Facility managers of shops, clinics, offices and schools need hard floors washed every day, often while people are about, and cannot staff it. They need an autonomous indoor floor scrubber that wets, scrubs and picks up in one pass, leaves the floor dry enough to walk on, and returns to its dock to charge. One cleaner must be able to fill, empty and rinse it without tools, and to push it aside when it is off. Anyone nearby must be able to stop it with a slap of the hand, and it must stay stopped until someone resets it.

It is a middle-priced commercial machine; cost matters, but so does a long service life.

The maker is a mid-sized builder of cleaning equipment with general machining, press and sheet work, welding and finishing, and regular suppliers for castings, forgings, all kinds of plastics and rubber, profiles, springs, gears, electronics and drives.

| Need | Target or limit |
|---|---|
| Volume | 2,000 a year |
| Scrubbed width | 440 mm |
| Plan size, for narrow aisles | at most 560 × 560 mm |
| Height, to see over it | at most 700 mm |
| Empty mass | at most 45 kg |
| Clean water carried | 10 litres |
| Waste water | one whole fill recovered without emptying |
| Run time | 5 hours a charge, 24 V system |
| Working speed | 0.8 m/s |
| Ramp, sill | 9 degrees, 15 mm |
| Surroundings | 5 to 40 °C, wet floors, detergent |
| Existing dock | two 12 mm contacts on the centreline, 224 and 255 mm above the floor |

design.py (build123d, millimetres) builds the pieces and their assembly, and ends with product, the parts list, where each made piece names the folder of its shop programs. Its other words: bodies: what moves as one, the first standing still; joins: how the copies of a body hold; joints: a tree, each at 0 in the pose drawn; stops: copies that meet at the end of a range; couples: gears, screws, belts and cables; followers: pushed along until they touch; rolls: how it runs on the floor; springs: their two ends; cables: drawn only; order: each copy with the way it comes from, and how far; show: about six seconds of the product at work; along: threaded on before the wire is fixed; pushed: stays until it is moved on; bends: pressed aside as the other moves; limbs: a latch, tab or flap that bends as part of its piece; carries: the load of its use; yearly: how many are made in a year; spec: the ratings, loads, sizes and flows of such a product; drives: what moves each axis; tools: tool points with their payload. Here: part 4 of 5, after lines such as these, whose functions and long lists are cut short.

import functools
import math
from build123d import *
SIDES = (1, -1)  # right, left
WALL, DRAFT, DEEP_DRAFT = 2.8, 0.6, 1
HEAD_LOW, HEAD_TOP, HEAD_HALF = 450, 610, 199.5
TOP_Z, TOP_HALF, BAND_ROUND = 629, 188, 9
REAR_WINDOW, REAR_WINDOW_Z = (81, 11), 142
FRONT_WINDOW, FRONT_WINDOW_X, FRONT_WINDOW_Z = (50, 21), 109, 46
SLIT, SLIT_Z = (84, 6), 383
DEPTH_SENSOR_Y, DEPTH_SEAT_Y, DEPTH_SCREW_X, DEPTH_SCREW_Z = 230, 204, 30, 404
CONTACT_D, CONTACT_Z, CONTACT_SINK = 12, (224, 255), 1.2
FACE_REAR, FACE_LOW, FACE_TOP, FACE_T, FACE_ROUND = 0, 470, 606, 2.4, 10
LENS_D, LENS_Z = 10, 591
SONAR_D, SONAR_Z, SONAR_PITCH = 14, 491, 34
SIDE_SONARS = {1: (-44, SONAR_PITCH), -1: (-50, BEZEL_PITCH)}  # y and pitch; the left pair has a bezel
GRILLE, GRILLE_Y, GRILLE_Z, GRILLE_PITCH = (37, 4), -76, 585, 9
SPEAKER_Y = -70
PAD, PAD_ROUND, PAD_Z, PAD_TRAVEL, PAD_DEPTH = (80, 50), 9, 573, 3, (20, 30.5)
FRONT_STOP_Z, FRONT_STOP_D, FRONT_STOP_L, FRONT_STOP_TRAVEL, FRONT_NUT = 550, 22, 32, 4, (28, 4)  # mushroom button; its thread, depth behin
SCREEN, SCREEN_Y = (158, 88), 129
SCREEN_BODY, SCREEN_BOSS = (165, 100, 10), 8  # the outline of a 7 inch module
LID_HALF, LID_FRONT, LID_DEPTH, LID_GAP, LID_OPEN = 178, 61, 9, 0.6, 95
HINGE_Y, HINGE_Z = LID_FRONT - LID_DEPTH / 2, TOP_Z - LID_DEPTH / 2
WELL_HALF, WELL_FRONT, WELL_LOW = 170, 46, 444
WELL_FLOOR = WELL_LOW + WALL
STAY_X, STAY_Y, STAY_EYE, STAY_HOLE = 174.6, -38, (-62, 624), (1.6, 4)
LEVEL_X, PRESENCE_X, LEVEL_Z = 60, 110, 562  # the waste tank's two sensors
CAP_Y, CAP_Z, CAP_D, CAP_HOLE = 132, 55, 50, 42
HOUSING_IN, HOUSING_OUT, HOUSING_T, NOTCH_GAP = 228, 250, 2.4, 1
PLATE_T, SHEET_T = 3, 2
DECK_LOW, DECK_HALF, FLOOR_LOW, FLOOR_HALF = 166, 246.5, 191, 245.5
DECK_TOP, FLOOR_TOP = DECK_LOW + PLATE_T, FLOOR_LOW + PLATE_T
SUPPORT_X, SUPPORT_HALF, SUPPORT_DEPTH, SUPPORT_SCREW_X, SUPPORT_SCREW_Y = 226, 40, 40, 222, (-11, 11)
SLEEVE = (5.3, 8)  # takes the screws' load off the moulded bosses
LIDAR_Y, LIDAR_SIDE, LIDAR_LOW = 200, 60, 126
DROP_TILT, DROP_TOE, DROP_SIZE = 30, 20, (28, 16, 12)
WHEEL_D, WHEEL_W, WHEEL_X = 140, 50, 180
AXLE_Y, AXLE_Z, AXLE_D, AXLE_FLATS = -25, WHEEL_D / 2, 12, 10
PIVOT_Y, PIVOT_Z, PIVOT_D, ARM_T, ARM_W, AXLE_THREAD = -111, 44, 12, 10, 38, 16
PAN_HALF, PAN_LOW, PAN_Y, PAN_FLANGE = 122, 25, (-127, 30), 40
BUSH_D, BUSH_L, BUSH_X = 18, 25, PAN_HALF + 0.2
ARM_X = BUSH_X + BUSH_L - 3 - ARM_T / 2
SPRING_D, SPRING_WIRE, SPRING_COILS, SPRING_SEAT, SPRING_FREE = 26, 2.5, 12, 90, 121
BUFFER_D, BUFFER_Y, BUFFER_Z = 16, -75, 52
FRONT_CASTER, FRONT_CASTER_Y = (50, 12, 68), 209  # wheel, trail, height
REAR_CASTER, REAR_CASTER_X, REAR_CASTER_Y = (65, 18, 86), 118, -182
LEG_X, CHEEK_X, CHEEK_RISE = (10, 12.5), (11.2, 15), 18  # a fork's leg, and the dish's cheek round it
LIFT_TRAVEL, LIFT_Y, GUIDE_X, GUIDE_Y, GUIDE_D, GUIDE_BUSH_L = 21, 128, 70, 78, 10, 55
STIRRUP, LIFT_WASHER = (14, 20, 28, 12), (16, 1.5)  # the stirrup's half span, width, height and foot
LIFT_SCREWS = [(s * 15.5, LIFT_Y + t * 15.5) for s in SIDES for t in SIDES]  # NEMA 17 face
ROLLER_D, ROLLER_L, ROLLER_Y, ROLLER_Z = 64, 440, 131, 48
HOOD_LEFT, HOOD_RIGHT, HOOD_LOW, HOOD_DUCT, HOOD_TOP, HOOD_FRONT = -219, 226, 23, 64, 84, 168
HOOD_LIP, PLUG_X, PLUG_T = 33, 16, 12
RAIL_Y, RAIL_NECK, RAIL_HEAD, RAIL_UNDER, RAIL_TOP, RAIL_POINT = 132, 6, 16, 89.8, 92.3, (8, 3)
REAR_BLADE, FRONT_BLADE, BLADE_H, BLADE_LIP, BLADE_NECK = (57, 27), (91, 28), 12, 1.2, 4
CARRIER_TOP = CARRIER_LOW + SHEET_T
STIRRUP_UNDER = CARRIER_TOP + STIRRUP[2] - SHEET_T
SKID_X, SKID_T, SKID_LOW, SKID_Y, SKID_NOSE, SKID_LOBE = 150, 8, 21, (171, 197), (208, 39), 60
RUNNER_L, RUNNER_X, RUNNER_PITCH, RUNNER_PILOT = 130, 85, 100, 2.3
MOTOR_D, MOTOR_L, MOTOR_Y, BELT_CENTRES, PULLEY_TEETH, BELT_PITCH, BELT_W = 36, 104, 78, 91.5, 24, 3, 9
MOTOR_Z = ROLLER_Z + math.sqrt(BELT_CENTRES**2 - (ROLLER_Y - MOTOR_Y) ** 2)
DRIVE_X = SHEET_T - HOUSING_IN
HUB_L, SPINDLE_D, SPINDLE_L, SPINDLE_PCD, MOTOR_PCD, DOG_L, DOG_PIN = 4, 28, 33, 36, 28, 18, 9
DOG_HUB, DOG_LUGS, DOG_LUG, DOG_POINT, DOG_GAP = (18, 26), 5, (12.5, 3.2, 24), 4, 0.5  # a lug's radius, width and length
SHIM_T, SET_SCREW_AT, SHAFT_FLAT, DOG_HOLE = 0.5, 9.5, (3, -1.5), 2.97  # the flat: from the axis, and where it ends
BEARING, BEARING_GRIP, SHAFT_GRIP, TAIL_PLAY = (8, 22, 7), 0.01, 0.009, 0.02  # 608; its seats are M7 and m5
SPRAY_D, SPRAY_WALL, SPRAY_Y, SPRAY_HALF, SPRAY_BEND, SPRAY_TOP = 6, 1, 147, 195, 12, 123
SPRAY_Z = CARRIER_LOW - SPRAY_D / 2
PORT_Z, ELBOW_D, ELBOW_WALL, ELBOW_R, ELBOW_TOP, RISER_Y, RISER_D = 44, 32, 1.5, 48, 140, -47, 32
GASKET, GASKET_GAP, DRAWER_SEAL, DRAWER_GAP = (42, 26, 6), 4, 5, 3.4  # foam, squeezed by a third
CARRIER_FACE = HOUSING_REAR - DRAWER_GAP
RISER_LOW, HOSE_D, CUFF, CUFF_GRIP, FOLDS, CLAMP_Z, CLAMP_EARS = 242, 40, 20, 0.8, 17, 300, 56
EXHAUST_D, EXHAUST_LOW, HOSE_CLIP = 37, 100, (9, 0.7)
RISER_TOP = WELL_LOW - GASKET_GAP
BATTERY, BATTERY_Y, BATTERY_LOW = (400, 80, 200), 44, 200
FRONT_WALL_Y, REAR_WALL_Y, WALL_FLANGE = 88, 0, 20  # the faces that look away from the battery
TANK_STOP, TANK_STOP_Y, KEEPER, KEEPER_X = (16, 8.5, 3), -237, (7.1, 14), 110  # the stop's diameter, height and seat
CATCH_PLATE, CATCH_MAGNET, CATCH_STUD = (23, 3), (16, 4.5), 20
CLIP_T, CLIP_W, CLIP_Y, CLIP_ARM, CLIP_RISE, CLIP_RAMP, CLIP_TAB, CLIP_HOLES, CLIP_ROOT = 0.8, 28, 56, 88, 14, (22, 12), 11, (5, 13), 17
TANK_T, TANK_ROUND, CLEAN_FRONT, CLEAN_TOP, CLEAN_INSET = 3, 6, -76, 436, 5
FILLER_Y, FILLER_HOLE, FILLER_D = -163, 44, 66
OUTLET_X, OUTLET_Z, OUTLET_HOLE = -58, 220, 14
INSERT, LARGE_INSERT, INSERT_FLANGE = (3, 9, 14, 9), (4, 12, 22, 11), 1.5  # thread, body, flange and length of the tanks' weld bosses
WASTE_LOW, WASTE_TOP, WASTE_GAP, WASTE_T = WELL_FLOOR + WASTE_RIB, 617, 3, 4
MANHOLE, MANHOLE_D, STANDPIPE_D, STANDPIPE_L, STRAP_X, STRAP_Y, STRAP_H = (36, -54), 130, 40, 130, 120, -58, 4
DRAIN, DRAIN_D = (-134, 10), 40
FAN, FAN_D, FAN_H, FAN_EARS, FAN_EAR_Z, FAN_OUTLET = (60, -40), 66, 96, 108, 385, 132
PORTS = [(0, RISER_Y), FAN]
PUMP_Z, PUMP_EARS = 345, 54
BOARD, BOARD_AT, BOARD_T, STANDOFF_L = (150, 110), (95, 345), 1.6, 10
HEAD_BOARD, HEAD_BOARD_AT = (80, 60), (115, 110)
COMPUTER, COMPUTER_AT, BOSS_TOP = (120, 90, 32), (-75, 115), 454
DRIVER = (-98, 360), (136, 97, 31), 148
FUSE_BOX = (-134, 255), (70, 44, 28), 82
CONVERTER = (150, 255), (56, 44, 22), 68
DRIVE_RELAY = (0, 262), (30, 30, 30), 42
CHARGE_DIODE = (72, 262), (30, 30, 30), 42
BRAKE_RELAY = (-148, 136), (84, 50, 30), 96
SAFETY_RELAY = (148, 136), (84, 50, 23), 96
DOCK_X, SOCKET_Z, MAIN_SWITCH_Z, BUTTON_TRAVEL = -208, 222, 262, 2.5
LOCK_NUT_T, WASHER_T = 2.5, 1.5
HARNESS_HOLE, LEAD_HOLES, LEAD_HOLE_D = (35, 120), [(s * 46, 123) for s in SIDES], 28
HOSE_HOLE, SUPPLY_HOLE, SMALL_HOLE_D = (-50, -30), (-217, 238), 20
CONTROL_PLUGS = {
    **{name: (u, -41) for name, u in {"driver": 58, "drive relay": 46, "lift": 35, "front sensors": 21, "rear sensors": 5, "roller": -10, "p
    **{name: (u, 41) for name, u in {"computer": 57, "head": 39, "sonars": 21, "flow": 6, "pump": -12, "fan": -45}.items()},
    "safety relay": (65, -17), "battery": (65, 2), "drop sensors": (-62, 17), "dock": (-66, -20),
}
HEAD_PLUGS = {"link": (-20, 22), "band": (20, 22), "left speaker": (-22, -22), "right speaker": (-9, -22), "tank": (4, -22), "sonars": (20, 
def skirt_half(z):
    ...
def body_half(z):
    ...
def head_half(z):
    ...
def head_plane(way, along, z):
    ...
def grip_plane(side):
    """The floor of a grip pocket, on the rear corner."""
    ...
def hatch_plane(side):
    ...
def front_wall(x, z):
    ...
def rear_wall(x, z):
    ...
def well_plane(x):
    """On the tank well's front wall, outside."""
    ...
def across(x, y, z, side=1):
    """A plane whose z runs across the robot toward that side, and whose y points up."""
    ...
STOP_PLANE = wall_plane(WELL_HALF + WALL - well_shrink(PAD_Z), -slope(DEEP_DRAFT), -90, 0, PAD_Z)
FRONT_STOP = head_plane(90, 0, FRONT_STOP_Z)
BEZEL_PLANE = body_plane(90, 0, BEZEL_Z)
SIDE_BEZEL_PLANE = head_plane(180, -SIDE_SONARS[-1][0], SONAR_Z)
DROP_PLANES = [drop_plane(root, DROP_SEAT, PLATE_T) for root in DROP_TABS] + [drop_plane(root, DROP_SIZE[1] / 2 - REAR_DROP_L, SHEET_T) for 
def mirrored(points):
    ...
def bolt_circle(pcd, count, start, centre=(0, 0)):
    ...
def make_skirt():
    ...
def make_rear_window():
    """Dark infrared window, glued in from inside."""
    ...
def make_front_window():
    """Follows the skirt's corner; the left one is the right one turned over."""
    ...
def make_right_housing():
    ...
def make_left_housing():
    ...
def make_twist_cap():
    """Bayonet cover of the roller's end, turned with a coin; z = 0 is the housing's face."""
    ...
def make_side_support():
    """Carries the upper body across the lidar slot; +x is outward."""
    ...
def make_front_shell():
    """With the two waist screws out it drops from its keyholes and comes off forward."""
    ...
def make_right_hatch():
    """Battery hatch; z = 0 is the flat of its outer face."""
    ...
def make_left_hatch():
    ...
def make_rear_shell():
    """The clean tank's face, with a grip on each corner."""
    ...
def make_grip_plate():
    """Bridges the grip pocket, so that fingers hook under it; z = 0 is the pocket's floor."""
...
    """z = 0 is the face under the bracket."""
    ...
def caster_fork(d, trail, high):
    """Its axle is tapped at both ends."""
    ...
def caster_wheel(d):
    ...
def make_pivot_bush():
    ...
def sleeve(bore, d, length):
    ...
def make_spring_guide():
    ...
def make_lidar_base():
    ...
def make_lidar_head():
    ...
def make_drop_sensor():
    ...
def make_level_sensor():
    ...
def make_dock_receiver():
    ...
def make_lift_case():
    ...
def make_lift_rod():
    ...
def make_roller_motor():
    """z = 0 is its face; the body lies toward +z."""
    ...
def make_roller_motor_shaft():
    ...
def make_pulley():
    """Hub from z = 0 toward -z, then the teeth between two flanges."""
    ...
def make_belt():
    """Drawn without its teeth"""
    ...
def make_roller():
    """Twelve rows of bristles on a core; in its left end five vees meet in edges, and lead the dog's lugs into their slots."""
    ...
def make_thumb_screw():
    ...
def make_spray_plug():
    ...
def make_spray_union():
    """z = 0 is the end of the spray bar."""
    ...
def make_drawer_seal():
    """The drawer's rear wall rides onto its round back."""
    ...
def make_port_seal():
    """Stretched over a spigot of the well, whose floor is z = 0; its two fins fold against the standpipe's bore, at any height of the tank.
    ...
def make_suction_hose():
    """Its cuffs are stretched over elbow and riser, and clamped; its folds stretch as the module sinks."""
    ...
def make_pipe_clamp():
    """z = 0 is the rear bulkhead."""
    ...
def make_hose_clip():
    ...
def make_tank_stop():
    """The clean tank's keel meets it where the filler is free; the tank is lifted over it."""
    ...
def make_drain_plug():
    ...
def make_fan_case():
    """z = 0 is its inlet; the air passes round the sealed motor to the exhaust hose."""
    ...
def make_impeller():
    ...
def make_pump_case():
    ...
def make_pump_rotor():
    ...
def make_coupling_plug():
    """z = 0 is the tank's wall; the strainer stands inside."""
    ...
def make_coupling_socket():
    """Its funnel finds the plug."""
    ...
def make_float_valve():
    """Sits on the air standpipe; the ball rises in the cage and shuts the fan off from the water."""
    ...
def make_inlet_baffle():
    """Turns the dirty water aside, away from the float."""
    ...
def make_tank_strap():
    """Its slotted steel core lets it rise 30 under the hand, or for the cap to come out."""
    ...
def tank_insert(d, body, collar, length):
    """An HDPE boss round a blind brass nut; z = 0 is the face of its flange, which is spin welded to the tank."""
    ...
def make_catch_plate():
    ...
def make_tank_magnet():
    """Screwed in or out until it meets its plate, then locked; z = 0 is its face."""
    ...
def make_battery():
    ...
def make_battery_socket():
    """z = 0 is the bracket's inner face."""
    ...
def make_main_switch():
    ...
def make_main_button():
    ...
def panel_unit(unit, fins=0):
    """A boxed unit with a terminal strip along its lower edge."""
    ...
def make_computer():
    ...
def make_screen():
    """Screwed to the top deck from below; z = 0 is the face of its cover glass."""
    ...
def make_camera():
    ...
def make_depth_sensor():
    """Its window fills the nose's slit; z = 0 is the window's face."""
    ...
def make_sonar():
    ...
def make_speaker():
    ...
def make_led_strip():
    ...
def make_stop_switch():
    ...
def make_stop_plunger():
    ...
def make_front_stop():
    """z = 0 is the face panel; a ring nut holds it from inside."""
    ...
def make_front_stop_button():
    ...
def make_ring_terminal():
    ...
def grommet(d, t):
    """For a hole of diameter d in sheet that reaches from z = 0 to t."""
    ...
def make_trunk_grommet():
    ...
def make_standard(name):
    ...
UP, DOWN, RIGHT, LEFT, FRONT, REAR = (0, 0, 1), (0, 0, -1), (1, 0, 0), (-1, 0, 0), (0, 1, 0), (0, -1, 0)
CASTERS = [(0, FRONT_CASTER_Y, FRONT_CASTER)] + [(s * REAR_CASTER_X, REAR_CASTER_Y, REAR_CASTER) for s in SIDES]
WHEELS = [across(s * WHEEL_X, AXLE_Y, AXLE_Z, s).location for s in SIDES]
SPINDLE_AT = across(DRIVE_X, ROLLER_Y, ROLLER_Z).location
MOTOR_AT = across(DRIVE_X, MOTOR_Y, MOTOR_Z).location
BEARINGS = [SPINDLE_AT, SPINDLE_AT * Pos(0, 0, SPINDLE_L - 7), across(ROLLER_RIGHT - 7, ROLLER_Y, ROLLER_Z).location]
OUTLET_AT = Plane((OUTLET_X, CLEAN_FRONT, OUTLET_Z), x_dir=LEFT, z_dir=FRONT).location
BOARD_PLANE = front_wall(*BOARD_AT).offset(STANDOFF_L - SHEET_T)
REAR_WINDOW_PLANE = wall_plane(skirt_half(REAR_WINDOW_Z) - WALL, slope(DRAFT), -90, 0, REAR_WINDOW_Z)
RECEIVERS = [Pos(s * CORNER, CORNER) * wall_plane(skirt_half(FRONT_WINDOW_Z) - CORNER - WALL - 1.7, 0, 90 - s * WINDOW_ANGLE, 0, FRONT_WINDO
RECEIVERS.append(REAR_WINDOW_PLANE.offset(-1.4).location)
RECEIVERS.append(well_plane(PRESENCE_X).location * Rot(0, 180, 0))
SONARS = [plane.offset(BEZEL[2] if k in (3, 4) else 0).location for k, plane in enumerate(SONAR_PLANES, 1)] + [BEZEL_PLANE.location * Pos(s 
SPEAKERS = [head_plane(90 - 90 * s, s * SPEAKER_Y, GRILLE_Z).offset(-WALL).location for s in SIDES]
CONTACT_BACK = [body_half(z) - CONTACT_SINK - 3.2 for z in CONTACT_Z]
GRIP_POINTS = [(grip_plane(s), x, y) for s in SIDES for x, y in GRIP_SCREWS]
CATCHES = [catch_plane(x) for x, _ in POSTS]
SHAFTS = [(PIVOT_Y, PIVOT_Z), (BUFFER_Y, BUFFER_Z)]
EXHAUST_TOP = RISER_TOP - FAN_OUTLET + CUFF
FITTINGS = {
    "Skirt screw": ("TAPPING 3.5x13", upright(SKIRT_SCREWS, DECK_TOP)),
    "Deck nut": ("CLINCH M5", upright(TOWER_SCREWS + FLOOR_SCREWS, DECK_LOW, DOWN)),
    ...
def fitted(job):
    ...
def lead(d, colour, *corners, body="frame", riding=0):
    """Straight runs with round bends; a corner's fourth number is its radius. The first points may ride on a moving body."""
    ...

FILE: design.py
def terminal(unit, dx):
    (x, z), size, _ = unit
    return x + dx, FRONT_WALL_Y + 18, z - size[1] / 2 - 3


def fuse(k):
    return terminal(FUSE_BOX, 7.4 * (k - 4.5))


def plug(name):
    return tuple(BOARD_PLANE.from_local_coords((*CONTROL_PLUGS[name], BOARD_T)))


def head_plug(name, z):
    """Its place on the head board, and the corner above it."""
    x, y = (a + b for a, b in zip(HEAD_BOARD_AT, HEAD_PLUGS[name]))
    return (x, y, BOSS_TOP + BOARD_T), (x, y, z)


def out(point, y):
    """A terminal on the front bulkhead, and the corner in front of it."""
    return point, (point[0], y, point[2])


def patch(d, colour, start, y, *rest):
    """Joins two terminals on the front bulkhead in the plane at y, by way of (x, z) corners."""
    *corners, end = rest
    return lead(d, colour, *out(start, y), *((x, y, z) for x, z in corners), *reversed(out(end, y)))


def to_computer(x, y):
    return (x, y, PORT_LEVEL), (COMPUTER_AT[0] + COMPUTER[0] / 2 + 3, y, PORT_LEVEL)


def on_floor(unit, dx, y):
    """A terminal of a unit on the floor, and the corner in front of it."""
    (x, middle), size, _ = unit
    return (x + dx, middle + size[1] / 2 + 3, FLOOR_TOP + 12), (x + dx, y, FLOOR_TOP + 12)


def hub_lead(s, side, x):
    return lead(
        6, "black", (s * (PAN_HALF - 2), AXLE_Y, AXLE_Z), (s * 86, AXLE_Y, AXLE_Z, 30), (s * 86, AXLE_Y, SLOT_LEVEL), (s * 70, 30, SLOT_LEVEL), (x, 65, SLOT_LEVEL), (x, 124, SLOT_LEVEL),
        (x, 124, 245), (x, 100, 280), (x, 100, terminal(DRIVER, 0)[2] - 3), body=f"{side} arm", riding=2,
    )


def sensor_point(at, x, y, z):
    return tuple((at * Pos(x, y, z)).position)


SLOT_LEVEL, UNDER_DECK, PORT_LEVEL, SONAR_RUN, TRUNK_Z = (DECK_TOP + FLOOR_LOW) / 2, DECK_LOW - 7, BOSS_TOP + 14, 189, TRUNK_HOLE[1]
DROP_ENDS = [[sensor_point(plane.location, s * x, 0, -DROP_SIZE[2] / 2) for x in (DROP_SIZE[0] / 2, DROP_SIZE[0] / 2 + 14)] for plane in DROP_PLANES for s in SIDES]
LEVEL_AT = well_plane(LEVEL_X).location
CONTACT_ENDS = [(20, y - LOCK_NUT_T - 2.7, z) for y, z in zip(CONTACT_BACK, CONTACT_Z)]

# Supply rails
#   24 V, 40 A   battery (50 A fuse in the pack), main switch, fuse box; the pack tells charge, current and temperature by RS-485 to the control board
#   29 V, 20 A   dock's contacts, charge diode, 20 A fuse: it needs no supply of its own, so it wakes a flat pack, and it keeps the contacts dead; the control board reads the dock's side
#   24 V, 35 A   switched rail: fuse box, drive relay, wheel driver and the control board's power plug, which precharges it and reads it back;
#                each hub motor takes 12 A at its peak, in one cable with its Hall and encoder wires
#   24 V, 10 A   from the switched rail, fused on the control board: suction fan 4.2 A (own driver, speed line), roller motor 2.1 A (MOSFET; a shunt reads its load and stall)
#   24 V, 5 A    fuse box to control board; through a resettable fuse to the safety relay, and to the head board with the light band
#   24 V, 1.5 A  RUN, the safety relay's output: coils of drive and brake relay, the wheel driver's enable, pump 0.2 A (MOSFET), lift actuator (H-bridge, held to 0.3 A, which is 110 N)
#   12 V, 5 A    converter to computer, which feeds screen, lidar, camera and depth sensor through their data cables
#   5 V, 3 A     control board's regulator: drop and infrared sensors and front sonars (serial buses), flow sensor
#   5 V, 2 A     head board's regulator: six sonars (serial bus), the waste tank's level and presence sensors, and the amplifier of both speakers
# The stop switch and the front stop each have a contact in both channels of the safety relay, in series. It drops RUN and keeps it off, however often either is hit, until it is reset from the screen; it refuses while the drive relay is welded.
# Without RUN (stop, main switch, flat pack) the brake relay falls back and shorts both hub motors' windings: the robot stops within 0.4 m, creeps at about 0.3 m/s on a 9 degree ramp,
# and can still be pushed. There is no parking brake. A full or missing waste tank stops pump, roller and fan.
# The leads of top deck and front shell have service loops, so that each can be held 200 off while they are plugged in.
# Leads are tied to the bulkheads and to the deck, and the hoses are clipped on their nipples; ties, clips and plugs are left off
CABLES = [
    lead(4.5, "red", (DOCK_X - 10, BATTERY_Y - 11.5, SOCKET_Z), (DOCK_X - 10, 9, SOCKET_Z, 15), (DOCK_X - 10, 9, MAIN_SWITCH_Z + 34, 15), (DOCK_X - 5, BATTERY_Y, MAIN_SWITCH_Z + 34, 15), (DOCK_X - 8, BATTERY_Y, MAIN_SWITCH_Z + 12)),
    lead(4.5, "red", (DOCK_X - 9, BATTERY_Y, MAIN_SWITCH_Z - 12), (DOCK_X - 9, BATTERY_Y, 231, 14.5), (DOCK_X - 9, 90, 241), (DOCK_X - 9, 134, 241), *reversed(out(fuse(1), 134))),
    lead(4.5, "black", (DOCK_X - 9, BATTERY_Y + 11.5, SOCKET_Z), (DOCK_X - 9, 66, SOCKET_Z), (DOCK_X - 9, 78, 234), (DOCK_X - 9, 142, 234), *reversed(out(fuse(2), 142))),
    lead(
        2.5, "violet", (DOCK_X - 4.5, BATTERY_Y + 11.5, SOCKET_Z + 4), (DOCK_X - 4.5, 68, SOCKET_Z + 4), (DOCK_X - 4.5, 76, 237.5), (DOCK_X - 4.5, 124, 237.5), (-185, 124, 300), (-170, 124, 347),
        *reversed(out(plug("battery"), 124)),
    ),
    patch(4, "red", fuse(8), 142, terminal(DRIVE_RELAY, -6)),
    patch(4, "red", terminal(DRIVE_RELAY, 0), 150, (0, 285), (-80, 285), terminal(DRIVER, -18)),
    patch(4, "grey", terminal(DRIVER, -8), 166, plug("power")),
    patch(4, "black", fuse(3), 130, terminal(DRIVER, -50)),
    patch(4, "red", fuse(7), 157, (30, 230), terminal(CHARGE_DIODE, -6)),
    patch(4, "grey", fuse(6), 164, terminal(CONVERTER, -12)),
    patch(5, "grey", fuse(5), 172, (140, 230), plug("supply")),
    lead(4, "black", *out(fuse(4), 185), (-110, 190, CONTACT_Z[0]), (90, 190, CONTACT_Z[0]), (90, 222, 236), (55, *CONTACT_ENDS[0][1:]), CONTACT_ENDS[0]),
    lead(4, "red", *out(terminal(CHARGE_DIODE, 0), 182), (-50, 182, 262), (-50, 208, 280), (80, 208, 280), (80, *CONTACT_ENDS[1][1:]), CONTACT_ENDS[1]),
    lead(4, "grey", *out(terminal(CONVERTER, 16), 126), (176, 126, 290), (176, 126, 424), (36, 126, 424), *to_computer(36, 126)),
    patch(2.5, "blue", plug("drive relay"), 140, (6, 275), terminal(DRIVE_RELAY, 6)),
    patch(2.5, "blue", plug("dock"), 132, (161, 290), (100, 275), terminal(CHARGE_DIODE, 6)),
    lead(2.5, "blue", *on_floor(SAFETY_RELAY, -20, 186), *reversed(on_floor(BRAKE_RELAY, 30, 186))),
    lead(6, "black", *out(terminal(DRIVER, -34), 178), (-165, 180, 255), *reversed(on_floor(BRAKE_RELAY, -17, 184))),
    lead(3.5, "blue", *out(plug("safety relay"), 180), (118, 180, 300), *reversed(on_floor(SAFETY_RELAY, -30, 180))),
    lead(2.5, "blue", *out(terminal(DRIVE_RELAY, 11), 118), (25, 122, 236), (70, 150, 238), (138, 177, 236), *reversed(on_floor(SAFETY_RELAY, -10, 177))),
    patch(3, "violet", plug("driver"), 158, terminal(DRIVER, 30)),
    hub_lead(1, "right", -41),
    hub_lead(-1, "left", -51),
    lead(3, "grey", *out(plug("lift"), 148), (30, 148, 262), (30, 148, DECK_TOP + 36), (30, 178, DECK_TOP + 36), (0, 178, DECK_TOP + 36), (0, LIFT_Y + 27, DECK_TOP + 36)),
    lead(
        4, "grey", (DRIVE_X + MOTOR_L, MOTOR_Y, MOTOR_Z), (-100, MOTOR_Y, MOTOR_Z), (-100, 150, MOTOR_Z), (-40, 150, MOTOR_Z), (46, 150, 112), (50, 126, 140), (50, 126, 230), *reversed(out(plug("roller"), 126)),
        body="module", riding=5,
    ),
    lead(4.5, "grey", *out(plug("fan"), 136), (120, 136, TRUNK_Z), (-15, 136, TRUNK_Z), (-15, -17, TRUNK_Z), (FAN[0] - 23.7, -17, TRUNK_Z)),
    lead(3, "grey", *out(plug("pump"), 150), (90, 150, TRUNK_Z), (-35, 150, TRUNK_Z), (-35, -22, TRUNK_Z), (-52, -22, 385), (-52, -22, PUMP_Z + 19)),
    lead(2.5, "black", *out(plug("flow"), 143), (80, 143, TRUNK_Z), (-25, 143, TRUNK_Z), (-25, -16, TRUNK_Z), (-32, -16, 380), (-32, -16, 245), (-32, -48, 222), (OUTLET_X + 13, -48, 222)),
    lead(2.5, "black", *out(plug("sonars"), 165), (-90, 170, 365), (-90, 172, 335), sensor_point(SONARS[7], 0, 0, -40), sensor_point(SONARS[7], 0, 0, -14)),
    lead(2.5, "black", sensor_point(SONARS[7], SONAR_D / 2, 0, -10), sensor_point(SONARS[6], -SONAR_D / 2, 0, -10)),
    lead(3, "violet", *out(plug("computer"), 112), *to_computer(plug("computer")[0], 112)),
    lead(4.5, "grey", *out(plug("head"), 117), (46, 117, 430), (46, 117, 485), *reversed(head_plug("link", 485))),
    lead(4, "black", (-20, LIDAR_Y - LIDAR_SIDE / 2, 140), (-20, 150, 140), (-46, 131, 140), (-46, 131, 385), (24, 130, 400), *to_computer(24, 130)),
    lead(3.5, "black", (0, DEPTH_SENSOR_Y - 42, SLIT_Z + 4), (0, 172, SLIT_Z + 4), (-110, 172, SLIT_Z + 4), (-110, 165, 428), (30, 165, 428), (30, 139, 430), *to_computer(30, 139)),
    lead(4, "black", *reversed(to_computer(10, 148)), (10, 148, 510), (-120, 160, 520), (-120, 130, 585), (10, 135, 590), (10, 148, 600), (10, 148, TOP_Z - WALL - SCREEN_BODY[2])),
    lead(3.5, "black", *reversed(to_computer(8, 100)), (8, 100, 520), (-6, 160, LENS_Z), (-6, head_half(LENS_Z) - WALL - FACE_T - 9, LENS_Z)),
    # three sensor buses: front drop sensors; front infrared sensors; rear drop and infrared sensors
    lead(2.5, "black", *out(plug("drop sensors"), 172), (160, 182, 235), *reversed(DROP_ENDS[0])),
    lead(2.5, "black", *DROP_ENDS[1], *reversed(DROP_ENDS[2])),
    lead(
        2.5, "black", *out(plug("front sensors"), 120), (42, 120, 250), (42, 120, UNDER_DECK), (75, 112, UNDER_DECK), (108, 172, UNDER_DECK), (108, 200, UNDER_DECK), (108, 240, 110),
        sensor_point(RECEIVERS[0], 0, 25, -5), sensor_point(RECEIVERS[0], 0, 5, -5),
    ),
    lead(2.5, "black", *(p for s, at in zip(SIDES, RECEIVERS) for p in [sensor_point(at, 0, 0, -10), (s * 102, 204, FRONT_WINDOW_Z), (s * 102, 204, 112)][::s])),
    lead(2.5, "black", *out(plug("rear sensors"), 114), (80, 114, 285), (47, 114, 285), (47, 114, UNDER_DECK), (30, 50, UNDER_DECK), (30, -170, UNDER_DECK), (52, -215, 150), *reversed(DROP_ENDS[5])),
    *(lead(2.5, "black", DROP_ENDS[k][0], (s * 7, -241, REAR_WINDOW_Z)) for s, k in zip(SIDES, (4, 7))),
    # round the tank well
    lead(2.5, "black", *head_plug("sonars", 515), (SONAR_RUN, 60, 515), (SONAR_RUN, SIDE_SONARS[1][0] + SONAR_PITCH / 2, 515), (SONAR_RUN, SIDE_SONARS[1][0] + SONAR_PITCH / 2, SONAR_Z + SONAR_D / 2)),
    *(lead(2.5, "black", *((s * SONAR_RUN, y + t * (pitch - SONAR_D) / 2, SONAR_Z) for t in SIDES)) for s, (y, pitch) in SIDE_SONARS.items()),
    lead(2.5, "black", *((t * (SONAR_PITCH - SONAR_D) / 2, -SONAR_RUN, SONAR_Z) for t in SIDES)),
    *(lead(2.5, "black", (s * SONAR_RUN, y - (pitch + SONAR_D) / 2, SONAR_Z), (s * SONAR_RUN, -SONAR_RUN, SONAR_Z, 100), (s * (SONAR_PITCH + SONAR_D) / 2, -SONAR_RUN, SONAR_Z)) for s, (y, pitch) in SIDE_SONARS.items()),
    *(
        lead(2.5, "grey", *head_plug(f"{side} speaker", z), (s * 140, 70, z), (s * 184, 60, z), (s * 190, -20, GRILLE_Z), (s * 190, SPEAKER_Y + 20, GRILLE_Z))
        for s, side, z in ((1, "right", 550), (-1, "left", 540))
    ),
    lead(
        3.5, "yellow", (0, -179, PAD_Z - 15), (0, -180, 530), (182, -180, 530, 92), (182, 80, 530), (130, 172, 530), (-70, 178, 530), (-70, 148, 550),
        *(sensor_point(FRONT_STOP.location, 5, 0, z) for z in (-FRONT_STOP_L - 18, -FRONT_STOP_L)),
    ),
    lead(
        3.5, "yellow", *(sensor_point(FRONT_STOP.location, -5, 0, z) for z in (-FRONT_STOP_L, -FRONT_STOP_L - 18)), (44, 148, 550), (44, 139, 490), (44, 139, 430), (50, 166, 424), (100, 166, 410), (160, 158, 410),
        (172, 150, 260), (172, 174, 235), *reversed(on_floor(SAFETY_RELAY, 24, 178)),
    ),
    lead(2.5, "black", *head_plug("tank", 480), (60, 72, 482), (-20, 66, 500), (-20, 66, 575), sensor_point(LEVEL_AT, 0, 0, 32), sensor_point(LEVEL_AT, 0, 0, 17)),
    lead(2.5, "black", sensor_point(LEVEL_AT, -14, 0, 5), sensor_point(RECEIVERS[3], -7, 0, -5)),
    lead(3, "grey", *head_plug("band", 545), (30, 132, 550), (30, 120, 590), (165, 100, 595), (172, 100, HEAD_TOP + 7), (head_half(HEAD_TOP) - WALL - 2.5, 100, HEAD_TOP + 7)),
    # water: tank coupling, pump, spray bar
    lead(6, "clear", (OUTLET_X, CLEAN_FRONT + 27, OUTLET_Z + 24), (OUTLET_X, CLEAN_FRONT + 27, 262), (OUTLET_X - 10, -50, 295), (OUTLET_X - 10, -50, PUMP_Z - 32)),
    lead(
        6, "clear", (-SPRAY_HALF - SPRAY_BEND, SPRAY_Y, SPRAY_TOP + 2), (-SPRAY_HALF - SPRAY_BEND, SPRAY_Y, 158, 18.5), (-100, SPRAY_Y, 158, 60), (-100, 30, 150), (-50, 15, 150), (*HOSE_HOLE, 150), (*HOSE_HOLE, 250),
        (OUTLET_X + 10, -50, 290), (OUTLET_X + 10, -50, PUMP_Z - 32), body="module", riding=4,
    ),
    # The lid's two stays are wire ropes with a nipple at each end. They slide in the sill's holes and come taut at 95 degrees; drawn as cables
    *(
        lead(1.2, "grey", (s * (LID_HALF - 0.5), *STAY_EYE), (s * 169.5, *STAY_EYE), (s * 169.5, -50, STAY_EYE[1]), (s * STAY_X, STAY_Y, STAY_EYE[1]), (s * STAY_X, STAY_Y, 483), body="lid", riding=3)
        for s in SIDES
    ),
]


if __name__ == "__main__":
    stator, rotor, tyre, arm, bush, buffer = make_hub_stator(), make_hub_rotor(), make_tyre(), make_wheel_arm(), make_pivot_bush(), sleeve(PIVOT_D, BUFFER_D, BUSH_L)
    spring, spring_guide, stem, sonar, gasket, insert = make_wheel_spring(), make_spring_guide(), make_caster_stem(), make_sonar(), make_port_gasket(), tank_insert(*INSERT)
    window, grip_plate, cap, support, pulley = make_front_window(), make_grip_plate(), make_twist_cap(), make_side_support(), make_pulley()
    large_insert, spacer, washer = tank_insert(*LARGE_INSERT), sleeve(*SLEEVE, FLOOR_LOW - DECK_TOP), sleeve(4.1, 12, WASHER_T)
    switch_at = across(DOCK_X - SHEET_T, BATTERY_Y, MAIN_SWITCH_Z, -1).location
    forks = [Pos(x, y, size[2]) * caster_fork(*size) for x, y, size in CASTERS]
    castors = [across(x, y - size[1], size[0] / 2).location * caster_wheel(size[0]) for x, y, size in CASTERS]
    assembly = Compound(children=[
        Location() * make_deck(),  # Deck-1
        Location() * make_skirt(),  # Skirt-1
        *[Plane((s * FRONT_WINDOW_X, skirt_half(FRONT_WINDOW_Z), FRONT_WINDOW_Z), x_dir=(s, 0, 0), z_dir=FRONT).location * window for s in SIDES],  # Front window
        REAR_WINDOW_PLANE.location * make_rear_window(),  # Rear window-1
        Location() * make_front_shell(),  # Front shell-1
        Location() * make_rear_shell(),  # Rear shell-1
        hatch_plane(1).location * make_right_hatch(),  # Right hatch-1
        hatch_plane(-1).location * make_left_hatch(),  # Left hatch-1
        *[grip_plane(s).location * grip_plate for s in SIDES],  # Grip plate
        *[plane.location * make_sonar_bezel() for plane in (BEZEL_PLANE, SIDE_BEZEL_PLANE)],  # Sonar bezel
        Location() * make_waist(),  # Waist-1
        Location() * make_head_shell(),  # Head shell-1
        Location() * make_face_panel(),  # Face panel-1
        Location() * make_light_band(),  # Light band-1
        Location() * make_top_deck(),  # Top deck-1
        Location() * make_lid(),  # Lid-1
        STOP_PLANE.location * make_stop_pad(),  # Stop pad-1
        Pos(HOUSING_IN) * make_right_housing(),  # Right housing-1
        Pos(-HOUSING_IN) * make_left_housing(),  # Left housing-1
        *[across(s * HOUSING_OUT, CAP_Y, CAP_Z, s).location * cap for s in SIDES],  # Twist cap
        Pos(SUPPORT_X, 0, DECK_TOP) * support,  # Side support-1
        Pos(-SUPPORT_X, 0, DECK_TOP) * Rot(0, 0, 180) * support,  # Side support-2
        Pos(0, 0, DECK_TOP) * make_slot_spacer(),  # Slot spacer-1
        *[Pos(x, y, DECK_TOP) * spacer for x, y in TOWER_SCREWS + FLOOR_SCREWS + POSTS],  # Spacer sleeve
        Location() * make_base_pan(),  # Base pan-1
        Location() * make_front_caster_bracket(),  # Front caster bracket-1
        Location() * make_rear_caster_bridge(),  # Rear caster bridge-1
        Location() * make_lidar_cradle(),  # Lidar cradle-1
        Location() * make_sensor_bracket(),  # Sensor bracket-1
        *[across(0, y, z).location * make_pivot_shaft() for y, z in SHAFTS],  # Pivot shaft
        *[across(s * PIVOT_CLIP, y, z, s).location * Rot(0, 0, -90) * make_standard("DIN6799 9") for y, z in SHAFTS for s in SIDES],  # Pivot circlip
        *[across(s * ARM_X, PIVOT_Y, PIVOT_Z).location * arm for s in SIDES],  # Wheel arm
        *[across(s * BUSH_X, PIVOT_Y, PIVOT_Z, s).location * bush for s in SIDES],  # Pivot bush
        *[across(s * BUSH_X, BUFFER_Y, BUFFER_Z, s).location * buffer for s in SIDES],  # Arm buffer
        *[Pos(s * ARM_X, AXLE_Y, SPRING_SEAT) * spring for s in SIDES],  # Wheel spring
        *[Pos(s * ARM_X, AXLE_Y, DECK_LOW) * spring_guide for s in SIDES],  # Spring guide
        *[at * stator for at in WHEELS],  # Hub motor stator
        *[at * rotor for at in WHEELS],  # Hub motor rotor
        *[at * tyre for at in WHEELS],  # Tyre
        Pos(0, FRONT_CASTER_Y, FRONT_CASTER[2]) * stem,  # Front caster stem-1
        forks[0],  # Front caster fork-1
        castors[0],  # Front caster wheel-1
        *[Pos(x, y, size[2]) * stem for x, y, size in CASTERS[1:]],  # Rear caster stem
        *forks[1:],  # Rear caster fork
        *castors[1:],  # Rear caster wheel
        Pos(0, FRONT_CASTER_Y) * make_front_dish(),  # Front caster dish-1
        *[Pos(x, y) * make_rear_dish() for x, y, _ in CASTERS[1:]],  # Rear caster dish
        Location() * make_carrier(),  # Carrier-1
        Location() * make_motor_bracket(),  # Motor bracket-1
        Pos(0, LIFT_Y, CARRIER_TOP) * make_stirrup(),  # Stirrup-1
        *[Pos(s * SKID_X) * make_skid() for s in SIDES],  # Skid
        Location() * make_suction_elbow(),  # Suction elbow-1
        Location() * make_spray_bar(),  # Spray bar-1
        across(SPRAY_HALF, SPRAY_Y, SPRAY_Z).location * make_spray_plug(),  # Spray plug-1
        Pos(-SPRAY_HALF - SPRAY_BEND, SPRAY_Y, SPRAY_TOP) * make_spray_union(),  # Spray union-1
        *[Plane((x, y, DECK_LOW), z_dir=DOWN).location * make_guide_rod() for x, y in GUIDES],  # Guide rod
        *[Pos(x, y, DECK_LOW - GUIDE_CLIP - 1) * Rot(0, 0, -90) * make_standard("DIN6799 8") for x, y in GUIDES],  # Guide circlip
        *[Pos(x, y, CARRIER_TOP) * make_guide_bush() for x, y in GUIDES],  # Guide bush
        Pos(0, LIFT_Y, DECK_TOP) * make_lift_case(),  # Lift actuator-1
        Pos(0, LIFT_Y, STIRRUP_UNDER) * make_lift_rod(),  # Lift rod-1
        Pos(0, LIFT_Y, STIRRUP_UNDER - LIFT_WASHER[1]) * sleeve(4.3, *LIFT_WASHER),  # Lift washer-1
        *[Pos(s * RUNNER_X, RAIL_Y) * make_runner() for s in SIDES],  # Runner
        SPINDLE_AT * make_spindle(),  # Spindle-1
        SPINDLE_AT * make_drive_shaft(),  # Drive shaft-1
        SPINDLE_AT * Pos(0, 0, SPINDLE_L + DOG_GAP) * make_drive_dog(),  # Drive dog-1
        *[at * sleeve(BEARING[0], 12.5, BEARING[2]) for at in BEARINGS],  # Bearing inner ring
        *[at * sleeve(12.9, *BEARING[1:]) for at in BEARINGS],  # Bearing outer ring
        MOTOR_AT * make_roller_motor(),  # Roller motor-1
        MOTOR_AT * make_roller_motor_shaft(),  # Roller motor shaft-1
        SPINDLE_AT * Pos(0, 0, -SHIM_T) * sleeve(BEARING[0] + 0.1, 12, SHIM_T),  # Shaft shim-1
        *[at * Pos(0, 0, -SHIM_T) * pulley for at in (SPINDLE_AT, MOTOR_AT)],  # Pulley
        SPINDLE_AT * Pos(0, 0, -SHIM_T - HUB_L - 1.5 - BELT_W / 2) * make_belt(),  # Belt-1
        Location() * make_hood(),  # Hood-1
        *[Pos(x) * make_duct_plug() for x in (PLUG_X, -PLUG_X - PLUG_T)],  # Duct plug
        Pos(HOOD_LEFT - SHEET_T) * make_left_end_plate(),  # Left end plate-1
        Pos(HOOD_RIGHT) * make_right_end_plate(),  # Right end plate-1
        Pos((HOOD_LEFT + HOOD_RIGHT) / 2, *REAR_BLADE) * make_rear_blade(),  # Rear wiper blade-1
        Pos((HOOD_LEFT + HOOD_RIGHT) / 2, *FRONT_BLADE) * make_front_blade(),  # Front wiper blade-1
        across(HOOD_RIGHT, ROLLER_Y, ROLLER_Z, -1).location * make_idle_stub(),  # Idle stub-1
        across(HOUSING_IN, ROLLER_Y, ROLLER_Z).location * make_thumb_screw(),  # Thumb screw-1
        across(0, ROLLER_Y, ROLLER_Z).location * make_roller(),  # Brush roller-1
        Plane((0, CARRIER_FACE, PORT_Z), z_dir=FRONT).location * make_drawer_seal(),  # Drawer seal-1
        *[Pos(x, y, WELL_LOW - GASKET[2]) * gasket for x, y in PORTS],  # Port gasket
        *[Pos(x, y, WELL_FLOOR) * make_port_seal() for x, y in PORTS],  # Port seal
        Location() * make_floor(),  # Floor-1
        Location() * make_front_bulkhead(),  # Front bulkhead-1
        Location() * make_rear_bulkhead(),  # Rear bulkhead-1
        *[Pos(x, y, FLOOR_TOP) * make_post() for x, y in POSTS],  # Post
        *[plane.offset(INSERT_FLANGE + CATCH_PLATE[1]).location * make_tank_magnet() for plane in CATCHES],  # Tank magnet
        *[Pos(x, y, FLOOR_TOP) * Rot(0, 0, turn) * make_battery_slide() for (x, y), turn in zip(BATTERY_SLIDES, (0, 180))],  # Battery slide
        *[Pos(x, y, FLOOR_TOP) * Rot(0, 0, 90) * make_tank_slide() for x, y in TANK_SLIDES],  # Tank slide
        Pos(0, TANK_STOP_Y, FLOOR_TOP) * make_tank_stop(),  # Tank stop-1
        Pos(CLIP_X, CLIP_Y, FLOOR_TOP) * make_spring_clip(),  # Spring clip-1
        Location() * make_battery_bracket(),  # Battery bracket-1
        across(DOCK_X, BATTERY_Y, SOCKET_Z).location * make_battery_socket(),  # Battery socket-1
        switch_at * make_main_switch(),  # Main switch-1

        switch_at * make_main_button(),  # Main switch button-1
        Pos(0, BATTERY_Y, BATTERY_LOW) * make_battery(),  # Battery-1
        Pos(0, RISER_Y, ELBOW_TOP - CUFF) * make_suction_hose(),  # Suction hose-1
        Pos(0, RISER_Y, RISER_LOW) * make_riser(),  # Riser-1
        rear_wall(0, CLAMP_Z).location * make_pipe_clamp(),  # Pipe clamp-1
        Pos(*FAN, EXHAUST_LOW) * sleeve(RISER_D - 0.4, EXHAUST_D, EXHAUST_TOP - EXHAUST_LOW),  # Exhaust hose-1
        Pos(*FAN, EXHAUST_TOP - (CUFF + HOSE_CLIP[0]) / 2) * make_hose_clip(),  # Hose clip-1
        Pos(*FAN, RISER_TOP) * make_fan_case(),  # Suction fan-1
        Pos(*FAN, RISER_TOP) * make_impeller(),  # Impeller-1
        rear_wall(OUTLET_X, PUMP_Z).location * make_pump_case(),  # Pump-1
        rear_wall(OUTLET_X, PUMP_Z).location * make_pump_rotor(),  # Pump rotor-1
        OUTLET_AT * make_coupling_socket(),  # Coupling socket-1
        OUTLET_AT * make_coupling_plug(),  # Coupling plug-1
        Location() * make_clean_tank(),  # Clean tank-1
        Pos(0, FILLER_Y, CLEAN_TOP) * make_filler_cap(),  # Filler cap-1
        Location() * make_waste_tank(),  # Waste tank-1
        *[Pos(x, y, WASTE_LOW) * make_standpipe() for x, y in PORTS],  # Standpipe
        Pos(0, RISER_Y, WASTE_LOW + STANDPIPE_L) * make_inlet_baffle(),  # Inlet baffle-1
        Pos(*FAN, WASTE_LOW + STANDPIPE_L) * make_float_valve(),  # Float valve-1
        Pos(*MANHOLE, WASTE_TOP) * make_waste_cap(),  # Waste cap-1
        Pos(*DRAIN, WASTE_TOP) * make_drain_plug(),  # Drain plug-1
        Pos(0, STRAP_Y, WASTE_TOP + INSERT_FLANGE) * make_tank_strap(),  # Tank strap-1
        *[plane.location * Pos(x, y, -WALL) * insert for plane, x, y in GRIP_POINTS],  # Tank insert
        *[plane.offset(INSERT_FLANGE).location * large_insert for plane in CATCHES],  # Catch insert
        *[plane.offset(INSERT_FLANGE).location * make_catch_plate() for plane in CATCHES],  # Catch plate
        *[Pos(s * STRAP_X, STRAP_Y, WASTE_TOP + INSERT_FLANGE) * large_insert for s in SIDES],  # Strap insert
        BOARD_PLANE.location * make_control_board(),  # Control board-1
        Pos(*HEAD_BOARD_AT, BOSS_TOP) * make_head_board(),  # Head board-1
        Pos(*COMPUTER_AT, BOSS_TOP) * make_computer(),  # Computer-1
        front_wall(*DRIVER[0]).location * panel_unit(DRIVER, 15),  # Wheel driver-1
        front_wall(*FUSE_BOX[0]).location * panel_unit(FUSE_BOX),  # Fuse box-1
        front_wall(*CONVERTER[0]).location * panel_unit(CONVERTER, 6),  # Converter-1
        front_wall(*DRIVE_RELAY[0]).location * panel_unit(DRIVE_RELAY),  # Relay-1
        front_wall(*CHARGE_DIODE[0]).location * panel_unit(CHARGE_DIODE, 3),  # Charge diode-1
        Pos(*BRAKE_RELAY[0], FLOOR_TOP) * Rot(0, 0, 180) * panel_unit(BRAKE_RELAY, 9),  # Brake relay-1
        Pos(*SAFETY_RELAY[0], FLOOR_TOP) * Rot(0, 0, 180) * panel_unit(SAFETY_RELAY),  # Safety relay-1
        *[Plane((0, body_half(z) - CONTACT_SINK, z), z_dir=FRONT).location * make_contact() for z in CONTACT_Z],  # Charging contact
        *[Plane((0, y - LOCK_NUT_T, z), x_dir=RIGHT, z_dir=REAR).location * make_ring_terminal() for y, z in zip(CONTACT_BACK, CONTACT_Z)],  # Ring terminal
        Pos(0, LIDAR_Y, LIDAR_LOW) * make_lidar_base(),  # Lidar base-1
        Pos(0, LIDAR_Y, LIDAR_LOW) * make_lidar_head(),  # Lidar head-1
        *[plane.location * make_drop_sensor() for plane in DROP_PLANES],  # Drop sensor
        well_plane(LEVEL_X).location * make_level_sensor(),  # Level sensor-1
        *[at * make_dock_receiver() for at in RECEIVERS],  # Infrared sensor
        *[at * sonar for at in SONARS],  # Sonar
        *[at * make_speaker() for at in SPEAKERS],  # Speaker
        head_plane(90, 0, LENS_Z).offset(-WALL - FACE_T).location * make_camera(),  # Camera-1
        Plane((0, DEPTH_SENSOR_Y, SLIT_Z), x_dir=LEFT, z_dir=FRONT).location * make_depth_sensor(),  # Depth sensor-1
        Pos(0, SCREEN_Y, TOP_Z) * make_screen(),  # Screen-1
        Location() * make_led_strip(),  # LED strip-1
        STOP_PLANE.location * make_stop_switch(),  # Stop switch-1
        STOP_PLANE.location * make_stop_plunger(),  # Stop plunger-1
        FRONT_STOP.location * make_front_stop(),  # Front stop-1
        FRONT_STOP.location * make_front_stop_button(),  # Front stop button-1
        FRONT_STOP.offset(-WALL - FACE_T - FRONT_NUT[1]).location * sleeve(FRONT_STOP_D, *FRONT_NUT),  # Front stop nut-1
        *[across(s * (LID_HALF - 9.5), HINGE_Y, HINGE_Z, s).location * make_hinge_pin() for s in SIDES],  # Hinge pin
        *[Pos(x, y, z) * grommet(LEAD_HOLE_D, PLATE_T) for z in (DECK_LOW, FLOOR_LOW) for x, y in LEAD_HOLES],  # Lead grommet
        Pos(*HOSE_HOLE, FLOOR_LOW) * grommet(SMALL_HOLE_D, PLATE_T),  # Hose grommet-1
        front_wall(*SUPPLY_HOLE).offset(-SHEET_T).location * grommet(SMALL_HOLE_D, SHEET_T),  # Supply grommet-1
        *[wall(*TRUNK_HOLE).offset(-SHEET_T).location * make_trunk_grommet() for wall in (front_wall, rear_wall)],  # Trunk grommet
        *[Pos(x, y, z) * washer for points, z in ((WELL_SCREWS, WELL_FLOOR), (FRONT_CROWN_SCREWS, WELL_LOW)) for x, y in points],  # Sealing washer
        *fitted("Skirt screw"),  # Skirt screw
        *fitted("Deck nut"),  # Deck nut
        *fitted("Pan nut"),  # Pan nut
        *fitted("Front bracket nut"),  # Front bracket nut
        *fitted("Rear bridge nut"),  # Rear bridge nut
        *fitted("Cradle nut"),  # Cradle nut
        *fitted("Spring guide screw"),  # Spring guide screw
        *fitted("Pan screw"),  # Pan screw
        *fitted("Caster bracket screw"),  # Caster bracket screw
        *fitted("Cradle screw"),  # Cradle screw
        *fitted("Lidar screw"),  # Lidar screw
        *fitted("Drop sensor screw"),  # Drop sensor screw
        *fitted("Sensor bracket nut"),  # Sensor bracket nut
        *fitted("Sensor bracket screw"),  # Sensor bracket screw
        *fitted("Dish screw"),  # Dish screw
        *fitted("Caster nut"),  # Caster nut
        *fitted("Axle nut"),  # Axle nut
        *fitted("Lift screw"),  # Lift screw
        *fitted("Lift rod screw"),  # Lift rod screw
        *fitted("Guide screw"),  # Guide screw
        *fitted("Bush screw"),  # Bush screw
        *fitted("Bush nut"),  # Bush nut
        *fitted("Runner screw"),  # Runner screw
        *fitted("Skid screw"),  # Skid screw
        *fitted("Motor bracket nut"),  # Motor bracket nut
        *fitted("Motor bracket screw"),  # Motor bracket screw
        *fitted("Spindle screw"),  # Spindle screw
        *fitted("Motor screw"),  # Motor screw
        *fitted("Set screw"),  # Set screw
        *fitted("Left housing screw"),  # Left housing screw
        *fitted("Right housing screw"),  # Right housing screw
        *fitted("Left plate screw"),  # Left plate screw
        *fitted("Right plate screw"),  # Right plate screw
        *fitted("Floor screw"),  # Floor screw
        *fitted("Tower screw"),  # Tower screw
        *fitted("Post screw"),  # Post screw
        *fitted("Magnet nut"),  # Magnet nut
        *fitted("Floor nut"),  # Floor nut
        *fitted("Floor stud"),  # Floor stud
        *fitted("Floor stud nut"),  # Floor stud nut
        *fitted("Tank stop screw"),  # Tank stop screw
        *fitted("Clip screw"),  # Clip screw
        *fitted("Bracket screw"),  # Bracket screw
        *fitted("Battery slide screw"),  # Battery slide screw
        *fitted("Tank slide screw"),  # Tank slide screw
        *fitted("Coupling screw"),  # Coupling screw
        *fitted("Socket screw"),  # Socket screw
        *fitted("Main switch screw"),  # Main switch screw
        *fitted("Panel stud"),  # Panel stud
        *fitted("Panel nut"),  # Panel nut
        *fitted("Bay stud"),  # Bay stud
        *fitted("Bay nut"),  # Bay nut
        *fitted("Front crown nut"),  # Front crown nut
        *fitted("Rear crown nut"),  # Rear crown nut
        *fitted("Standoff"),  # Standoff
        *fitted("Front battery keeper"),  # Front battery keeper
        *fitted("Rear battery keeper"),  # Rear battery keeper
        *fitted("Board screw"),  # Board screw
        *fitted("Contact nut"),  # Contact nut
        *fitted("Terminal nut"),  # Terminal nut
        *fitted("Shell screw"),  # Shell screw
        *fitted("Waist screw"),  # Waist screw
        *fitted("Crown screw"),  # Crown screw
        *fitted("Computer screw"),  # Computer screw
        *fitted("Screen screw"),  # Screen screw
        *fitted("Depth sensor screw"),  # Depth sensor screw
        *fitted("Head board screw"),  # Head board screw
        *fitted("Well screw"),  # Well screw
        *fitted("Stop switch screw"),  # Stop switch screw
        *fitted("Grip screw"),  # Grip screw
        *fitted("Strap screw"),  # Strap screw
        *fitted("Catch screw"),  # Catch screw
        *fitted("Drawer magnet"),  # Drawer magnet
        *fitted("Hatch magnet"),  # Hatch magnet
        *fitted("Dog pin"),  # Dog pin
    ])


def made(name, material, finish, **more):
    return {name: {"folder": name.lower().replace(" ", "_"), "material": material, "finish": finish, **more}}


def bought(name, sold_as, finish, material, grams, **more):
    return {name: {"bought": sold_as, "finish": finish, "material": material, "grams": grams, **more}}


def thread(d, start, end, male=False, pitch=None):
    return {"male": male, "d": d, "pitch": pitch or {3: 0.5, 4: 0.7, 5: 0.8, 8: 1.25}[d], "from": list(start), "to": list(end)}


def tapped(d, points, mouth, end):
    return [thread(d, (x, y, mouth), (x, y, end)) for x, y in points]


def axle_threads(d, trail, high):
    return [thread(4, (s * LEG_X[1], -trail, d / 2 - high), (s * (LEG_X[1] - 9), -trail, d / 2 - high)) for s in SIDES]


def copies(name, *numbers):
    """Copies of a piece by number; of a fitting, all of them if no number is given."""
    return [f"{name}-{k}" for k in numbers or range(1, len(FITTINGS[name][1]) + 1)]


def hatch_magnets(k):
    return copies("Hatch magnet", 3 * k - 2, 3 * k - 1, 3 * k)


def put(names, way=UP, travel=40, **more):
    return {"put": [names] if isinstance(names, str) else names, "from": list(way), "travel": travel, **more}


def fit(job, *numbers, travel=45, **more):
    """Steps that put in a fitting's copies, each along its own axis."""
    ways = {}
    for name in copies(job, *numbers):
        ways.setdefault(FITTINGS[job][1][int(name.rpartition("-")[2]) - 1][1], []).append(name)
    return [put(names, way, travel, **more) for way, names in ways.items()]


def group(name, first, *steps):
    return {"group": name, "steps": [{"put": [first] if isinstance(first, str) else first}, *steps]}


def outward(location):
    return tuple(Plane(location).z_dir)


def inward(location):
    return tuple(-Plane(location).z_dir)


def hinge(name, on, at, axis, **more):
    return {"name": name, "type": "hinge", "on": on, "moves": name, "at": list(at), "axis": list(axis), **more}


def slide(name, on, at, axis, travel, **more):
    return {"name": name, "type": "slide", "on": on, "moves": name, "at": list(at), "axis": list(axis), "range": travel, **more}


WHITE, BLACK, SMOKE, COAT, STEEL, NATURAL = "white plastic", "black plastic", "#2c2c32 plastic", "black paint", "stainless steel", "#dfe3e0 plastic"
HUB_MOTOR = "brushless hub servo motor 5.5 inch, 24 V 100 W, 4 N m, sealed bearings, Hall sensors and 1024-line encoder"
SMALL_CASTER, LARGE_CASTER = "swivel caster 50 mm, PU wheel, M8 stem, axle tapped M4, 35 kg", "swivel caster 65 mm, PU wheel, M8 stem, axle tapped M4, 50 kg"
ACTUATOR = "captive lead screw actuator, NEMA 17 face, 24 V DC 7 W, 100 N, 25 mm stroke, with adjustable limit switches"
GEAR_MOTOR = "planetary gear motor 36 mm, 24 V 50 W, 14:1, 500 rpm, 0.8 N m"
BLOWER = "brushless wet and dry suction fan 24 V 100 W, 8 kPa, with sealed motor, driver and hose outlet"
PUMP = "peristaltic pump with gear motor 24 V 5 W, 150 ml/min"
LIDAR = "2D lidar 25 m with brushless scan motor, 12 V 3 W"
STOP_SWITCH = "spring-return stop switch with knurled plunger, two positive-opening NC contacts, 24 V 1 A"
STOP_BUTTON = "sealed emergency stop button for a 22 mm hole, 40 mm mushroom head, latching, turned to release, two positive-opening NC contacts, 24 V 1 A"
MAIN_SWITCH = "latching push switch 24 V 40 A"
STEM_THREAD = [thread(8, (0, 0, 0), (0, 0, 13), male=True)]
AXLE_END = ARM_X - ARM_T / 2 - WHEEL_X
BLADES = ["Rear wiper blade-1", "Front wiper blade-1"]
NAMED_SIDES = list(enumerate(("right", "left"), 1))
NAMED_CASTERS = list(zip(("front", "right rear", "left rear"), ("Front caster {}-1", "Rear caster {}-1", "Rear caster {}-2"), CASTERS))

PIECES = [
    *(made(name, "ABS", WHITE) for name in ("Skirt", "Front shell", "Rear shell", "Right hatch", "Left hatch", "Grip plate", "Head shell", "Top deck", "Lid")),
    *(made(name, "ABS", BLACK) for name in ("Waist", "Side support", "Slot spacer")),
    *(made(name, "PC", BLACK) for name in ("Front window", "Rear window")),
    *(made(name, "PC", SMOKE) for name in ("Right housing", "Left housing")),
    made("Face panel", "PC-ABS", "#141416 plastic"),
    made("Light band", "PC", "#ebe7b4 plastic"),
    made("Sonar bezel", "ABS", "#c9c9d0 plastic"),
    made("Stop pad", "ABS", "#c0460e plastic"),
    made("Twist cap", "acetal (POM)", "#e07c22 plastic"),
    made("Filler cap", "TPE", "#b4a414 plastic"),
    made("Waste cap", "TPE", "grey plastic"),
    *(made(name, "mild steel S235", COAT) for name in ("Deck", "Base pan", "Front caster bracket", "Rear caster bridge", "Lidar cradle", "Sensor bracket")),
    *(made(name, "mild steel S235", "zinc steel") for name in ("Wheel arm", "Front bulkhead", "Rear bulkhead", "Battery bracket")),
    made("Floor", "aluminium 5052-H32", COAT),
    *(made(name, "stainless steel 304", STEEL) for name in ("Carrier", "Stirrup", "Motor bracket", "Suction elbow", "Spray bar")),
    *(made(name, "stainless steel 303", STEEL) for name in ("Pivot shaft", "Guide rod", "Spindle", "Drive shaft", "Idle stub")),
    *(made(name, "stainless steel 430", STEEL) for name in ("Left end plate", "Right end plate")),
    made("Wheel spring", "spring steel", "zinc steel"),
    made("Spring clip", "stainless spring steel 301", STEEL, flexible=True),
    made("Hood", "aluminium 6063-T6", "black anodised aluminium"),
    made("Post", "aluminium 6061-T6", "aluminium"),
    *(made(name, "acetal (POM)", NATURAL) for name in ("Runner", "Battery slide", "Tank slide", "Guide bush", "Drive dog")),
    *(made(name, "acetal (POM)", BLACK) for name in ("Front caster dish", "Rear caster dish", "Skid")),
    *(made(name, "TPU", "#7a4214 rubber") for name in ("Rear wiper blade", "Front wiper blade")),
    *(made(name, "foam", "black rubber") for name in ("Port gasket", "Duct plug")),
    made("Riser", "PVC", "grey plastic"),
    *(made(name, "HDPE", NATURAL) for name in ("Clean tank", "Waste tank", "Standpipe")),
    made("Charging contact", "brass C360", "nickel"),
    made("Hinge pin", "brass C360", "brass"),
    *(made(name, "FR4", "green") for name in ("Control board", "Head board")),
    bought("Hub motor stator", HUB_MOTOR, "steel", "steel", 1100, threads=[thread(12, (0, 0, AXLE_END), (0, 0, AXLE_END - AXLE_THREAD), male=True, pitch=1.25)]),
    bought("Hub motor rotor", HUB_MOTOR, COAT, "aluminium", 750),
    bought("Tyre", HUB_MOTOR, "black rubber", "rubber", 300),
    bought("Front caster stem", SMALL_CASTER, "zinc steel", "steel", 45, threads=STEM_THREAD),
    bought("Front caster fork", SMALL_CASTER, "zinc steel", "steel", 80, threads=axle_threads(*FRONT_CASTER)),
    bought("Front caster wheel", SMALL_CASTER, "dark grey plastic", "PA6", 35),
    bought("Rear caster stem", LARGE_CASTER, "zinc steel", "steel", 45, threads=STEM_THREAD),
    bought("Rear caster fork", LARGE_CASTER, "zinc steel", "steel", 100, threads=axle_threads(*REAR_CASTER)),
    bought("Rear caster wheel", LARGE_CASTER, "dark grey plastic", "PA6", 60),
    bought("Pivot bush", "flanged sintered bronze bush 12 x 18 x 25", "bronze", "bronze", 28),
    bought("Arm buffer", "polyurethane bush 12 x 16 x 25, 95 Shore A", "black rubber", "rubber", 3),
    bought("Spring guide", "nylon spacer pin 16 x 26, M5 female", BLACK, "PA6", 6, threads=tapped(5, [(0, 0)], 0, -13)),
    bought("Spacer sleeve", "spacer sleeve 5.3 x 8 x 22", "aluminium", "aluminium", 2),
    bought("Lift actuator", ACTUATOR, COAT, "aluminium", 320, threads=tapped(3, [(x, y - LIFT_Y) for x, y in LIFT_SCREWS], 0, 7)),
    bought("Lift rod", ACTUATOR, STEEL, "stainless steel", 24, threads=tapped(4, [(0, 0)], 0, 10)),
    bought("Lift washer", "large washer 4.3 x 16 x 1.5", STEEL, "stainless steel", 2),
    bought("Roller motor", GEAR_MOTOR, "zinc steel", "steel", 480, threads=tapped(3, bolt_circle(MOTOR_PCD, 4, 45), 0, 7)),
    bought("Roller motor shaft", GEAR_MOTOR, "steel", "steel", 15),
    bought("Pulley", "timing pulley HTD 3M, 24 teeth, for 9 mm belt, bore 8", "aluminium", "aluminium", 16, threads=[thread(3, (0, 10, -SET_SCREW_AT), (0, 4, -SET_SCREW_AT))]),
    bought("Belt", "timing belt HTD 255-3M-9", "black rubber", "rubber", 6),
    bought("Shaft shim", "shim ring 8 x 12 x 0.5", STEEL, "stainless steel", 0.3),
    {"Bearing inner ring": {"bought": "BEARING 608"}, "Bearing outer ring": {"bought": "BEARING 608"}},  # stainless, clearance C3, with two rubber seals
    {"Pivot circlip": {"bought": "DIN6799 9"}, "Guide circlip": {"bought": "DIN6799 8"}},
    bought("Brush roller", "scrubbing brush roller 440 x 64, nylon bristles on a PP core with a five-lug drive socket", "#2a4fa0 plastic", "PP", 480),
    bought("Thumb screw", "knurled thumb screw M4 x 6 with collar", STEEL, "stainless steel", 14, threads=[thread(4, (0, 0, 0), (0, 0, -6), male=True)]),
    bought("Spray plug", "tube end plug 4 mm", STEEL, "stainless steel", 1),
    bought("Spray union", "push-in straight union for 6 mm tube", BLACK, "acetal", 4),
    bought("Drawer seal", "self-adhesive closed-cell EPDM foam D-ring 30 x 5", "black rubber", "foam", 1),
    bought("Port seal", "finned pipe seal 29 to 36 mm, EPDM", "black rubber", "rubber", 3),
    bought("Suction hose", "stretch hose 32 mm with a spring wire helix and two clamped cuffs, polyurethane", "grey rubber", "TPU", 40),
    bought("Exhaust hose", "soft hose 32 x 37, EPDM", "black rubber", "rubber", 70),
    bought("Hose clip", "worm-drive hose clip 25 to 40 mm", STEEL, "stainless steel", 16),
    bought("Pipe clamp", "stand-off pipe clamp 32 mm with its screw", BLACK, "PA6", 20),
    bought("Tank stop", "screw-on rubber bumper 16 x 8.5 with a steel washer inside", "black rubber", "rubber", 2),
    bought("Drain plug", "soft plug with a pull tab for a 40 mm hole", "grey plastic", "TPE", 7),
    bought("Sealing washer", "stainless washer with bonded EPDM seal, M4 x 12", STEEL, "stainless steel", 1),
    bought("Suction fan", BLOWER, BLACK, "PP", 440),
    bought("Impeller", BLOWER, "aluminium", "aluminium", 40),
    bought("Pump", PUMP, "blue plastic", "ABS", 170),
    bought("Pump rotor", PUMP, WHITE, "acetal", 10),
    bought("Coupling socket", "self-sealing water coupling socket with flow sensor", WHITE, "acetal", 35, threads=[thread(3, (s * 9, FLOOR_TOP - OUTLET_Z, 20), (s * 9, FLOOR_TOP - OUTLET_Z + 9, 20)) for s in SIDES]),
    bought("Coupling plug", "self-sealing water coupling plug with strainer, for spin welding", WHITE, "HDPE", 6),
    bought("Float valve", "ball float shut-off with foam filter, for 40 mm pipe", "grey plastic", "PP", 35),
    bought("Inlet baffle", "pipe cowl for 40 mm pipe", "grey plastic", "PP", 10),
    bought("Tank strap", "flat strap handle with a spring steel core, 240 mm centres", "black rubber", "TPE", 40),
    bought("Tank insert", "spin-weld boss with a blind brass nut M3", NATURAL, "HDPE", 1.5, threads=tapped(3, [(0, 0)], 0, 2 - INSERT[3])),
    *(bought(name, "spin-weld boss with a blind brass nut M4", NATURAL, "HDPE", 3, threads=tapped(4, [(0, 0)], 0, 2 - LARGE_INSERT[3])) for name in ("Catch insert", "Strap insert")),
    bought("Catch plate", "countersunk steel counter plate for magnets, 23 x 3", "nickel", "steel", 9),
    bought("Tank magnet", "pot magnet 16 mm, 50 N, with M4 stud", "nickel", "steel", 9, threads=[thread(4, (0, 0, CATCH_MAGNET[1]), (0, 0, CATCH_MAGNET[1] + CATCH_STUD), male=True)]),
    bought("Battery", "LiFePO4 battery pack 24 V 36 Ah with protection board, 50 A fuse, thermistor and RS-485", "#23324a plastic", "ABS", 9200),
    bought("Battery socket", "blind-mate battery connector, 40 A, with three data pins", BLACK, "PA6", 25, threads=tapped(3, mirrored([(18, 0)]), 0, 7)),
    bought("Main switch", MAIN_SWITCH, BLACK, "PA6", 32, threads=tapped(3, mirrored([(18, 0)]), 0, 7.5)),
    bought("Main switch button", MAIN_SWITCH, "red plastic", "PA6", 3),
    bought("Wheel driver", "two-channel hub motor servo driver 24 V, 15 A each, RS-485", "black anodised aluminium", "aluminium", 450),
    bought("Fuse box", "blade fuse box, four ways and minus bar, 32 V 60 A", BLACK, "PA6", 80),
    bought("Converter", "DC-DC converter 24 V to 12 V 5 A", "aluminium", "aluminium", 110),
    bought("Relay", "power relay 24 V coil, 40 A, with mirror contact", BLACK, "PA6", 38),
    bought("Charge diode", "ideal diode module 60 V 30 A", "black anodised aluminium", "aluminium", 40),
